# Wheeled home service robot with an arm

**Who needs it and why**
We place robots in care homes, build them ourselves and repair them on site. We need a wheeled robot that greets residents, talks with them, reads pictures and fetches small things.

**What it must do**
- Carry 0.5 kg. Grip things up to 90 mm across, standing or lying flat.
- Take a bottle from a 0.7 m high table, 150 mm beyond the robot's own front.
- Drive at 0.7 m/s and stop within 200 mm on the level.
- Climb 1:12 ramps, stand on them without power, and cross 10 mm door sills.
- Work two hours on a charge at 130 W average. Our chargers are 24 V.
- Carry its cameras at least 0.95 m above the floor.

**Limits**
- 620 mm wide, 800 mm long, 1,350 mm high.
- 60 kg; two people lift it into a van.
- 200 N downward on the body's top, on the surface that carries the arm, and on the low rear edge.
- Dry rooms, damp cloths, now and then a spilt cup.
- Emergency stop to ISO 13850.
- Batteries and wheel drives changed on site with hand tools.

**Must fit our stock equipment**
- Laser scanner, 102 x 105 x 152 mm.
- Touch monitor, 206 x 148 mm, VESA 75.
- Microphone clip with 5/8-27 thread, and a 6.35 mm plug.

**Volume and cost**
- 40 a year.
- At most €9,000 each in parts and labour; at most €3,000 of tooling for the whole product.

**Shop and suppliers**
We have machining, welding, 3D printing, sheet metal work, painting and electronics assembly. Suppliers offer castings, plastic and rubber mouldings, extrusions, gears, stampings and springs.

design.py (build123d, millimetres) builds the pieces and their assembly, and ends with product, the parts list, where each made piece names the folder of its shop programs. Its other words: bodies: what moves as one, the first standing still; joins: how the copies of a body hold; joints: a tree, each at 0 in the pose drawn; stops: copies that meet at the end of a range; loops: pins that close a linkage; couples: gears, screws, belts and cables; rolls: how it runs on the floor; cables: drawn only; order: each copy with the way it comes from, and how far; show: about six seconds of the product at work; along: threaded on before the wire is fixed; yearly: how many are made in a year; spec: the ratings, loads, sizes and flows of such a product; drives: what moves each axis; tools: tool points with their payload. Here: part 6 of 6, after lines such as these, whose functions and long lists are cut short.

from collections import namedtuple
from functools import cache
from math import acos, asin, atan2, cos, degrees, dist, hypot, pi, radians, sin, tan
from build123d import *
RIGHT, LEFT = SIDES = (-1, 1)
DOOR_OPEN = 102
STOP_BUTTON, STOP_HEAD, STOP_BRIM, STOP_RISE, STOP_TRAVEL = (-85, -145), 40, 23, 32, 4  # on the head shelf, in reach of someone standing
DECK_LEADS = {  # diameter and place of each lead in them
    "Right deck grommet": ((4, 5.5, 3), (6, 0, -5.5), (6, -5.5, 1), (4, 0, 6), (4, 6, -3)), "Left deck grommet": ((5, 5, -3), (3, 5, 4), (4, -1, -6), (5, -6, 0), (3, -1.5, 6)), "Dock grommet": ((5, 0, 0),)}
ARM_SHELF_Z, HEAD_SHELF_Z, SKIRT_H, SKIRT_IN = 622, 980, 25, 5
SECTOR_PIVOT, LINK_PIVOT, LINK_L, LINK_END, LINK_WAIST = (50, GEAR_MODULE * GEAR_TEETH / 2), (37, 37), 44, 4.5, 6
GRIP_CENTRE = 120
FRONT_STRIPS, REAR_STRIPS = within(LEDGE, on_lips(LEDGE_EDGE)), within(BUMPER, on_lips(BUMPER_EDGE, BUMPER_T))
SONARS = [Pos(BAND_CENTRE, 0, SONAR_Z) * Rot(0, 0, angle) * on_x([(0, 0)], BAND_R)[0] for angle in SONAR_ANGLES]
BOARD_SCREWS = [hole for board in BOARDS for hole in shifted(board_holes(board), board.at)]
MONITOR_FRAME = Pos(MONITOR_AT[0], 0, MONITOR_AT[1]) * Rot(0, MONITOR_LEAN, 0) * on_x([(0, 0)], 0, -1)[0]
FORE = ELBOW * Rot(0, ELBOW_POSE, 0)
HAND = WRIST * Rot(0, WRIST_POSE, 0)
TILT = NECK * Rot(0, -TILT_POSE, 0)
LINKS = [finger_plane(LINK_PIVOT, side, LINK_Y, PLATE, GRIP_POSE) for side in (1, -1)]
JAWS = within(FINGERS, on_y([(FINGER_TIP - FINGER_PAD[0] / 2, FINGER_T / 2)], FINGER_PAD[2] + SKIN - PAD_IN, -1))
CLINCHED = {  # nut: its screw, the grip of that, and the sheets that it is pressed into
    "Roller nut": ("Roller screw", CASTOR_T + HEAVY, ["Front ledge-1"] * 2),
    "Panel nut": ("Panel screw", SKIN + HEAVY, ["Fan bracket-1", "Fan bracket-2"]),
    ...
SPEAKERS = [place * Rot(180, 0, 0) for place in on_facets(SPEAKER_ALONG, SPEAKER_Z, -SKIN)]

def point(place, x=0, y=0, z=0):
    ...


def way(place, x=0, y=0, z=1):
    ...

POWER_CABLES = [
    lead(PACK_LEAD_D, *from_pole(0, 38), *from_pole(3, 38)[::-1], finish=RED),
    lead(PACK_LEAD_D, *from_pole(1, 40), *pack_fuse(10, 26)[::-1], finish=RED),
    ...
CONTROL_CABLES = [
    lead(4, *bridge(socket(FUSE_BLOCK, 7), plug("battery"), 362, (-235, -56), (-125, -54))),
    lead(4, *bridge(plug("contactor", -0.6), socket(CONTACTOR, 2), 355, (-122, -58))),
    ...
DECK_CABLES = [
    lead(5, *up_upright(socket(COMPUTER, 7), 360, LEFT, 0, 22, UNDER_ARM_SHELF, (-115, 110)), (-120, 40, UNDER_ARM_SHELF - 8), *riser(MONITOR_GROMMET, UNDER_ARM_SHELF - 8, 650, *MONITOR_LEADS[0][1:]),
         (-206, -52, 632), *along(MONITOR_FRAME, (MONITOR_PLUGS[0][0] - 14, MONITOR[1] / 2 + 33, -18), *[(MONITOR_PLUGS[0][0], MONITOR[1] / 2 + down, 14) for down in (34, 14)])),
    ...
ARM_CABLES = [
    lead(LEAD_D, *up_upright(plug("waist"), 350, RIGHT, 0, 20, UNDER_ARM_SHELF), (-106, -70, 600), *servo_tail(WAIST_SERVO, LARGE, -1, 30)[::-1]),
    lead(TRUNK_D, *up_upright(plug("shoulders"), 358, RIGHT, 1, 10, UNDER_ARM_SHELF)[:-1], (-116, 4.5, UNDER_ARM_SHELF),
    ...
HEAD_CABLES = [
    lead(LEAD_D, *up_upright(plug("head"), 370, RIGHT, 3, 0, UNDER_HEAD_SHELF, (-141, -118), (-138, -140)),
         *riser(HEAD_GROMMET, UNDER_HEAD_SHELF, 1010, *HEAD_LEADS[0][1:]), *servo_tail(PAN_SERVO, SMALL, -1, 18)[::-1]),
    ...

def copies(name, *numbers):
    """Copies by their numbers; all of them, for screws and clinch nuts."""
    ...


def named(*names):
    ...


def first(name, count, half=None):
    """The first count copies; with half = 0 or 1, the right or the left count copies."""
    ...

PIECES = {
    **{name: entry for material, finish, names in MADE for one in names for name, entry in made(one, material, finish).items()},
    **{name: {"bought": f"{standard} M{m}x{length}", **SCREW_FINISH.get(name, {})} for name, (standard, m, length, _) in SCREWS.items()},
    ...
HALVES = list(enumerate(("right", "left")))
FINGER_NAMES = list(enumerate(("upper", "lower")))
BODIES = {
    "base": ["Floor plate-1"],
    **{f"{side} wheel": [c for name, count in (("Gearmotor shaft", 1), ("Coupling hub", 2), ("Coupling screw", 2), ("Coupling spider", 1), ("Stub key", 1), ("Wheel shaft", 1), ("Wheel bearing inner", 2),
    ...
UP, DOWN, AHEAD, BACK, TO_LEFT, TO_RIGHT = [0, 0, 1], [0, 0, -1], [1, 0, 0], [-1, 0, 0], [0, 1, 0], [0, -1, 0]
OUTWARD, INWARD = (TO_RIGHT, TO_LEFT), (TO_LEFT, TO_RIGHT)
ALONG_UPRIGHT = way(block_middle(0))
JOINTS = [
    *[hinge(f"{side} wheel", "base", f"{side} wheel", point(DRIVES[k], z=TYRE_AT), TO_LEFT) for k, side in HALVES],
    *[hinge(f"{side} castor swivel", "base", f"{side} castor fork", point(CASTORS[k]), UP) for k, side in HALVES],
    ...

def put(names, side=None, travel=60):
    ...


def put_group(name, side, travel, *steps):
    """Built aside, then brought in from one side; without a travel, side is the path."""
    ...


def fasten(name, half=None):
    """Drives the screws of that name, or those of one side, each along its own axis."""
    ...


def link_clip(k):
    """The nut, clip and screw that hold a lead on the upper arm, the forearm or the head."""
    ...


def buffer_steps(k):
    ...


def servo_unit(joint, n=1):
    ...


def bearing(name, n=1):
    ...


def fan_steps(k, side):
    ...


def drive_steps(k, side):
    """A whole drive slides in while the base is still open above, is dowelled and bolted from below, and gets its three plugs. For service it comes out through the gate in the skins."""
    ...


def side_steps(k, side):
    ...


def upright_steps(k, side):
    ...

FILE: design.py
ARM_STEPS = [
    put("Forearm"), *link_clip(1), *link_clip(2),
    *put_group("wrist", way(FORE, 1, 0, 0), 70,
               put("Wrist cradle"), put("Wrist idler nut", TO_LEFT, 10), put("Cradle clip nut", way(HAND, z=-1), 5), put(servo_unit("Wrist"), TO_LEFT), put("Wrist horn screw", TO_RIGHT, 50)),
    *fasten("Wrist servo screw"),
    put("Short spacer-1", TO_RIGHT, 20), put(bearing("Idler", 2), TO_RIGHT, 20), *fasten("Wrist idler screw"),
    {"put": servo_unit("Roll"), "path": [way(HAND, -8, 0, 0), way(HAND, 0, 0, -70)]}, *fasten("Roll servo screw"),
    put("Lead clip-3", way(HAND), 10), put("Lead clip-4", way(HAND), 10), *fasten("Cradle clip screw"),
    *put_group("palm", way(HAND, 1, 0, 0), 60, put("Palm"), put(servo_unit("Grip"), TO_LEFT), *fasten("Grip servo screw"), put("Lead clip-5", TO_LEFT, 10), *fasten("Palm clip screw")), *fasten("Roll horn screw"),
    put("Drive sector-1", TO_RIGHT), *fasten("Grip horn screw"), put(copies("Short spacer", 2, 3, 4), TO_RIGHT),
    put("Idle sector-1", TO_RIGHT), put(first("Finger link", 2), TO_RIGHT), put(first("Palm pivot", 3), TO_RIGHT, 20),
    *[step for k, name in FINGER_NAMES for step in put_group(f"{name} finger", TO_RIGHT, 40, put(first("Finger", 1, k)), put(first("Jaw", 1, k), way(JAWS[k]), 10),
                                                                  *fasten("Jaw screw", k), put(first("Finger pad", 1, k), way(JAWS[k]), 10))],
    put(first("Finger pivot", 4), TO_LEFT, 20),
    put(servo_unit("Elbow"), way(FORE, -1, 0, 0), 70), *fasten("Elbow servo screw"), put("Elbow shim", way(FORE, -1, 0, 0), 70), *fasten("Shim screw"),
]
ORDER = [
    put("Floor plate"), put(first("Post pin", 6) + first("Floor grommet", 2), UP, 20),
    put(["Right runner", "Left runner"], UP, 20), *fasten("Runner screw"), put(first("Bay pin", 2), UP, 30),
    *[step for k, side in HALVES for step in fan_steps(k, side)],
    *[put(first("Castor plate", 1, k) + first("Castor fork", 1, k) + first("Castor wheel", 1, k), DOWN) for k, _ in HALVES], *fasten("Castor bolt"),
    put(first("Frame post", 4) + first("Hinge post", 2) + first("Carrier post", 4), UP), *fasten("Post screw"), *fasten("Carrier foot screw"),
    *put_group("rear bumper", DOWN, 100, put("Rear bumper"), *[put(copies("Rear strip", n + 1), way(place), 20) for n, place in enumerate(REAR_STRIPS)], *fasten("Rear strip screw")),
    *fasten("Bumper bolt"),
    *[step for k, side in HALVES for step in drive_steps(k, side)],
    *put_group("electronics", UP, 140,
               put("Carrier"), put("Module nut", DOWN, 5), put(["Carrier grommet", *first("Board standoff", len(BOARD_SCREWS))], UP, 20),
               put(["Computer", "Fuse block", "Load fuse block", "Charge diode", "Contactor", "Relay", "Computer converter", "Servo converter", "Logic converter", "Wheel driver", "Controller board", "Servo hub", "Battery socket"], UP),
               *fasten("Module screw"), *fasten("Board screw"), *fasten("Battery socket screw")),
    *fasten("Carrier screw"),
    *put_group("pack", BACK, 380,
               put("Battery bay"), put(first("Pack stud", 4), DOWN, 15), put(first("Battery", 2), UP, 80), put(first("Minus boot", 2) + first("Plus boot", 2), UP, 20),
               *put_group("strap", UP, 190, put("Battery strap"), put(copies("Pack stud", 5, 6), TO_LEFT, 15), put("Battery pad", DOWN, 200),
                          put("Pack fuse", TO_RIGHT, 20), put(copies("Pack nut", 5, 6), TO_RIGHT, 15)),
               *[{"put": copies("Pack nut", k + 1, k + 3), "path": [[0, 0, 15], [0, side * 60, 0]]} for k, side in enumerate(SIDES)]),
    {"put": first("Thumb screw", 2), "path": [[0, 0, 50], [-200, 0, 0]]}, put("Battery plug", BACK, 20),

    *put_group("front", AHEAD, 160,
               put("Soffit"), put("Front shell", DOWN), put("Sonar band", AHEAD),
               *[put(copies(name, n + 1), way(place), 30) for name in ("Sonar ring", "Sonar") for n, place in enumerate(SONARS)],
               *[put(copies("Speaker", n + 1), way(place), 30) for n, place in enumerate(SPEAKERS)], put(first("Deck standoff", 2), UP, 20)),
    *fasten("Shell screw"), put(first("Ledge bar", 2), DOWN),
    *put_group("ledge", AHEAD, 260,
               put("Front ledge"), put(["Roller nut", "Ledge grommet"], UP, 20), *[put(copies("Front strip", n + 1), way(place), 20) for n, place in enumerate(FRONT_STRIPS)], *fasten("Front strip screw"),
               put(["Roller fork", "Roller"], DOWN), *fasten("Roller screw"),
               put("Scanner foot", UP), put(["Scanner base", "Scanner body", "Scanner hood"], UP), *fasten("Scanner screw")),
    *fasten("Ledge bolt"),
    {"group": "right panel", "steps": [
        put("Right panel"), put("Switch plate nut", TO_LEFT, 5), put("Switch plate", TO_RIGHT), *fasten("Switch plate screw"),
        put(["Main switch", "Start button", "Charge socket", "Lamp-1", "Lamp-2"], TO_RIGHT, 30), put(["Start button nut", "Charge socket nut"], TO_LEFT, 30),
        *fasten("Bonding screw"), put("Bonding nut", TO_LEFT, 10)]},
    {"group": "left panel", "steps": [put("Left panel"), put("Microphone jack", TO_RIGHT, 20), put("Jack nut", TO_LEFT, 10),
                                      put("Brake release", TO_RIGHT, 40), put("Brake release nut", TO_LEFT, 40)]},
    *[step for k, side in HALVES for step in side_steps(k, side)],
    *[step for k, side in HALVES for step in upright_steps(k, side)],
    *put_group("deck", [[0, 0, 40], [-400, 0, 0]], None,
               put("Deck"), put(list(DECK_LEADS), UP, 20), put("Deck seal", AHEAD, 10), put("Catch", DOWN, 20), *fasten("Catch screw"),
               put("Shelf post", UP, 20), *fasten("Shelf post screw")),
    *fasten("Deck screw"), *[put(first(f"{side.title()} shelf block", 2), INWARD[k]) for k, side in HALVES], *fasten("Block screw"),
    *put_group("arm shelf", [[0, 0, SKIRT_H + 10], [650, 0, 0]], None,
               put("Arm shelf"), put(["Arm rear skirt", "Arm front skirt"], DOWN), put(["Arm grommet", "Monitor grommet"], UP, 20),
               *put_group("rest", UP, 40, put("Arm rest"), put("Rest nut", UP, 5), *buffer_steps(2)), *fasten("Rest screw"),
               *put_group("monitor", UP, 60, put("Monitor stand"), put(["Monitor", "Monitor bezel", "Monitor screen"], way(MONITOR_FRAME)), *fasten("Monitor screw")), *fasten("Stand screw"),
               *put_group("pedestal", UP, 60,
                          put("Pedestal"), put(bearing("Waist bearing"), UP), put("Clamp ring", UP), *fasten("Clamp screw"), put("Turntable", UP),
                          *put_group("waist drive", DOWN, 60, put("Waist plate"), put(servo_unit("Waist"), DOWN), *fasten("Waist servo screw"), put("Clamp disc", UP, 20)),
                          *fasten("Turntable screw"), *fasten("Waist plate screw"),
                          *put_group("shoulder", UP, 40, put("Shoulder plate"), put(servo_unit("Shoulder", 1), UP), put(servo_unit("Shoulder", 2), UP), *fasten("Shoulder servo screw")),
                          *fasten("Shoulder plate screw"), put(first("Trunk clip", 2), UP, 10), *fasten("Turret clip screw")),
               *fasten("Pedestal bolt"),
               put("Arm cheek-2", TO_LEFT), *fasten("Shoulder horn screw", 1), *put_group("web", TO_RIGHT, 110, put("Arm web"), *link_clip(0), *buffer_steps(0), *buffer_steps(1)),
               *fasten("Arm web screw", 1), put(first("Arm web nut", 2, 1), TO_RIGHT, 20),
               *put_group("forearm", [[0, -6, 0], way(FORE, z=120)], None, *ARM_STEPS), *fasten("Elbow horn screw"),
               put("Arm cheek-1", TO_RIGHT), *fasten("Shoulder horn screw", 0), *fasten("Arm web screw", 0), put(first("Arm web nut", 2, 0), TO_LEFT, 15),
               put("Long spacer-1", TO_RIGHT, 20), put(bearing("Idler", 1), TO_RIGHT, 20), *fasten("Elbow idler screw")),
    put(first("Arm shelf screw", 4), UP, 19), put("Arm shelf screw-5", UP, 200),
    *put_group("head shelf", ALONG_UPRIGHT, 260,
               put("Head shelf"), put(["Head rear skirt", "Head front skirt"], DOWN), put("Head grommet", UP, 20),
               put("Stop disc", UP, 10), put(["Stop body", "Stop head"], UP, 30), put("Stop nut", DOWN, 30), put("Stop contacts", DOWN, 30),
               put(servo_unit("Pan"), UP), *fasten("Pan servo screw"),
               # Dome, bearing and neck are bonded and cured aside. The horn's pilot centres them, and the dome is screwed down last, where it has come to stand.
               *put_group("head base", UP, 60, put("Head base"), put(bearing("Neck bearing"), UP, 20), put("Neck", UP)),
               put("Pan horn screw", UP, 50), put(first("Head base washer", 3), DOWN, 10), *fasten("Head base screw"), put("Neck yoke", UP), *fasten("Yoke screw"),
               put(servo_unit("Tilt"), TO_RIGHT), *fasten("Tilt servo screw"),
               *put_group("fork", [[0, 2.5, 0], way(TILT, z=60)], None, put("Tilt fork"), put("Fork nut", way(TILT, z=-1), 5), *link_clip(3)), *fasten("Tilt horn screw"),
               put("Long spacer-2", TO_RIGHT, 20), put(bearing("Idler", 3), TO_RIGHT, 20), *fasten("Tilt idler screw"),
               *put_group("camera", way(TILT), 90, put("Camera face"), *[put(first("Box nut", 2, k), INWARD[k], 5) for k, _ in HALVES],
                          put("Camera", way(TILT, -1, 0, 0)), *fasten("Camera screw"), put("Camera box", way(TILT), 80), *fasten("Box screw")),
               *fasten("Fork screw"), put("Radio", UP), *fasten("Radio screw"), put("Aerial", UP, 20)),
    *fasten("Head shelf screw"),
    *put_group("top bar", UP, 80, put("Top bar"), put("Microphone stud", UP), *fasten("Stud screw")), *fasten("Top bar screw"),
    put(first("Tape", 3), UP, 20), put(["Keyboard", "Keys"], UP, 40),
    *put_group("dock", UP, 40, put("Dock"), put("Dongle", TO_RIGHT, 20), put("Dock plug", AHEAD, 20)),
    put("Front deck", AHEAD, 320), *fasten("Front deck screw"),
]

# The servos are rated at a quarter of their stall torque. The grip servo is limited to its rated torque, which presses each pad with 11 N.
# The shoulder's figures are those of its two servos together, of which its drive names the first
SERVO_DRIVES = [("waist", "Waist", 2.65, 10.6, 45), ("shoulder", "Shoulder", 5.3, 21.2, 30), ("elbow", "Elbow", 2.65, 10.6, 45), ("wrist pitch", "Wrist", 1, 4.1, 60), ("wrist roll", "Roll", 1, 4.1, 60),
                ("gripper", "Grip", 1, 4.1, 60), ("head pan", "Pan", 1, 4.1, 90), ("head tilt", "Tilt", 1, 4.1, 90)]

product = {
    "name": "Wheeled home service robot with an arm",
    "yearly": 40,
    "pieces": PIECES,
    "bodies": BODIES,
    "joins": [
        *[[a, b, "weld"] for a, b in (("Front shell-1", "Soffit-1"), ("Sonar band-1", "Soffit-1"), ("Arm rear skirt-1", "Arm shelf-1"), ("Arm front skirt-1", "Arm shelf-1"),
                                      ("Head rear skirt-1", "Head shelf-1"), ("Head front skirt-1", "Head shelf-1"))],  # TIG stitches
        *[[copy, "Floor plate-1", "press"] for copy in first("Dowel", 4) + first("Post pin", 6)],
        *[[copy, sheet, "press"] for copy, sheet in zip(first("Pack stud", 6), ["Battery bay-1"] * 4 + ["Battery strap-1"] * 2)],
        *[[f"Idler outer-{n + 1}", seat, "glue"] for n, seat in enumerate(("Arm cheek-1", "Forearm-1", "Tilt fork-1"))],  # retaining compound
        *[[f"Sonar ring-{n}", other, "press"] for n in range(1, len(SONARS) + 1) for other in (f"Sonar-{n}", "Sonar band-1")],
        *[[f"{name} grommet-1", f"{shelf} shelf-1", "press"] for name, shelf in (("Arm", "Arm"), ("Monitor", "Arm"), ("Head", "Head"))],
        *[[copy, "Deck-1", "press"] for copy in named(*DECK_LEADS)],
        *[[f"{pole} boot-{n}", f"Battery-{n}", "press"] for pole in ("Minus", "Plus") for n in (1, 2)],
        *[[copy, "Switch plate-1", "snap"] for copy in first("Lamp", 2)],
        *[[nut, sheet, "press"] for name, (_, _, sheets) in CLINCHED.items() for nut, sheet in zip(copies(name), sheets)],
        ["Neck bearing outer-1", "Head base-1", "glue"], ["Neck bearing inner-1", "Neck-1", "glue"],  # retaining compound
        ["Main switch-1", "Switch plate-1", "snap"],
        ["Dongle-1", "Dock-1", "press"], ["Dock plug-1", "Dock-1", "press"], ["Battery plug-1", "Battery socket-1", "press"],  # plugged in and held by their contact springs
        *[[f"{a}-{n}", f"{b}-{n}", "glue"] for a, b in (("Tyre", "Wheel hub"), ("Finger pad", "Jaw")) for n in (1, 2)],
        *[[copy, "Front shell-1", "glue"] for copy in first("Speaker", 2)],
        *[[f"Strike-{k + 1}", f"{side.title()} door-1", "glue"] for k, side in HALVES],
        *[[f"Tape-{n + 1}", copy, "glue"] for n, held in enumerate(("Keyboard-1", "Keyboard-1", "Dock-1")) for copy in (held, "Deck-1")],  # each pad is two halves that peel apart
        ["Battery pad-1", "Battery strap-1", "glue"], ["Deck seal-1", "Deck-1", "glue"],
    ],
    "joints": JOINTS,
    "stops": [*[{"joint": f"{side} door", "at": 0, "between": [f"Strike-{k + 1}", "Catch-1"]} for k, side in HALVES],
              *[{"joint": f"{side} door", "at": DOOR_OPEN, "between": [f"{side.title()} door-1", f"{side.title()} panel-1"]} for _, side in HALVES],
              *[{"joint": "stop button", "at": at, "between": ["Stop head-1", "Stop body-1"]} for at in (0, STOP_TRAVEL)]],
    "loops": [{"between": [f"{name} link", f"{name} finger"], "at": point(LINKS[k], LINK_L), "axis": TO_RIGHT} for k, name in FINGER_NAMES],
    "couples": [{"follows": "lower sector", "drive": "gripper", "ratio": -1, "between": ["Idle sector-1", "Drive sector-1"]}],
    "rolls": {"along": AHEAD, "wheels": [[f"{side} {joint}", f"{piece}-{k + 1}"] for joint, piece in (("wheel", "Tyre"), ("castor wheel", "Castor wheel")) for k, side in HALVES]},
    "drives": [*[{"joint": f"{side} wheel", "by": [f"Gearmotor-{k + 1}", f"Gearmotor shaft-{k + 1}"], "rated": 7, "peak": 15, "speed": 450, "brake": True} for k, side in HALVES],
               *[{"joint": joint, "by": servo_unit(unit), "rated": rated, "peak": peak, "speed": speed} for joint, unit, rated, peak, speed in SERVO_DRIVES]],
    "tools": [{"on": "Palm-1", "at": point(HAND, GRIP_CENTRE), "payload_kg": 0.5}],
    # Rails
    #   24 V: two 12 V 20 Ah blocks in series, a boot on each pole, a 40 A fuse on the pack, 4 mm2 to the 50 A battery plug, which isolates the robot. The frame is bonded to the negative bus.
    #     The fuse block's ways: contactor 30 A; charge diode 5 A; brake release 2 A; main switch 10 A, and behind it computer converter 7.5 A, logic converter 2 A, board 2 A.
    #     The charger gives 4 A at constant voltage, through the diode, so the pins of the open charge socket are dead.
    #   24 V drives, 32 A peak, 4 mm2, through the contactor: wheel driver 16 A, servo converter 16 A. The board feeds both coils and both brakes, 0.9 A.
    #   12 V, 15 A, computer converter: 1.5 mm2 to the load fuse block, with a way for each lead: computer 5 A (takes 2.9), monitor 2 A (0.7), radio 2 A (0.5), scanner 2 A (0.9), each fan 1 A (0.15).
    #   12 V, 30 A, servo converter: through the relay to the hub's arm rail, which feeds all nine servos, 29 A with all of them stalled.
    #     The hub's fuses guard the 0.5 mm2 leads and their 8.5 A plugs: waist 5 A, each shoulder servo 5 A, elbow with wrist pitch 7.5 A, head 5 A, roll with gripper 5 A.
    #     A servo that stalls is switched off by its own overload cut-out.
    #   5 V, 3 A, logic converter: controller board with encoders, sonars and lamps, 0.5 A.
    # Stopping
    #   A pressed or broken bumper strip takes the wheel driver's enable away and lets the spring brakes close, without software, unless both wheels are set to run away from its end.
    #     So the robot backs off by itself, with the other end's strips still live; nothing overrides a strip. The watchdog, the charger's plug and the brake release stop the wheels both ways.
    #     The arm goes on holding. The charger's plug bridges its third pin to minus.
    #     The brakes give 8 N m a wheel: 0.12 m from 0.79 m/s, and 7 mm from 0.15 m/s, the limit when it reverses, turns on the spot or nears what its scanner and sonars see.
    #   The stop button or the main switch drops the contactor and the relay, and with them every drive; the stop button leaves the computer on. Only a new press of the start button arms them again.
    #     The servos have no brakes. The relay's back contact shorts their rail, which damps the arm but doesn't hold it: stretched out with 0.5 kg it comes down at 40 to 60 degrees a second.
    #     So the controller carries loads with the arm drawn in, and parks it when idle and when the battery is down to 22 V.
    #     The contactor's auxiliary contact, fed from the board's 2 A, lights a lamp and tells the board if it has welded.
    #   The brake release takes both brakes off the board and puts them straight on the battery, whatever main switch, stop button and board do, so that the robot can be pushed.
    #     The controller stops at 22 V, which leaves enough to open them.
    # Motors and sensors
    #   Wheel motors, 8 A peak: one 12 A channel of the wheel driver each, 2 x 1.5 mm2. Encoders go to the board: 0.12 mm a count, 12800 edges a second from both.
    #     The brakes reach the board through the brake release. Each of the six leads has 440 from the carrier's grommet, of which a drive that is slid right out takes 400.
    #   Servos: driver and absolute encoder inside each, RS-485 from the board through the hub. Their four leads and the stop button's rise in the right upright. The arm parks on its rest and buffers.
    #   Six sonars: one I2C chain on the board. Six bumper strips, stop button, start button, the charge socket's third pin and two lamps: their sockets on the board.
    #   Scanner and radio: Ethernet and 12 V. Monitor: USB and 12 V. Camera, dock with keyboard, and board: USB. The leads of monitor, radio and camera rise in the left upright.
    #   Speakers and microphone socket: the computer's amplifier and input.
    "cables": POWER_CABLES + CONTROL_CABLES + DECK_CABLES + ARM_CABLES + HEAD_CABLES,
    "order": ORDER,
    "show": [
        {"move": {"roll": 400, "head pan": -40, "head tilt": 21}, "seconds": 1.3},
        {"move": {"shoulder": 30, "elbow": -42, "head pan": 0, "head tilt": 45}, "seconds": 0.7},
        {"move": {"shoulder": 100, "elbow": -100, "wrist pitch": -22, "wrist roll": 90, "gripper": 58}, "seconds": 1.2},
        {"move": {"gripper": 28}, "seconds": 0.5},
        {"move": {"shoulder": 85, "elbow": -135, "wrist pitch": 28, "head tilt": 25}, "seconds": 0.9},
        {"move": {"waist": -35, "head pan": -35}, "seconds": 0.9},
        {"move": {"gripper": 58}, "seconds": 0.5},
    ],
    "spec": {"grams": 50000, "volts": 24, "watts": 130, "run_hours": 2,
             "loads": [*[{"on": copy, "newtons": 280, "way": UP} for copy in first("Handle", 2)],  # two people lift the robot
                       {"on": "Arm shelf-1", "newtons": 200, "way": DOWN}, {"on": "Deck-1", "newtons": 200, "way": DOWN}, {"on": "Rear bumper-1", "newtons": 200, "way": DOWN}]},
}
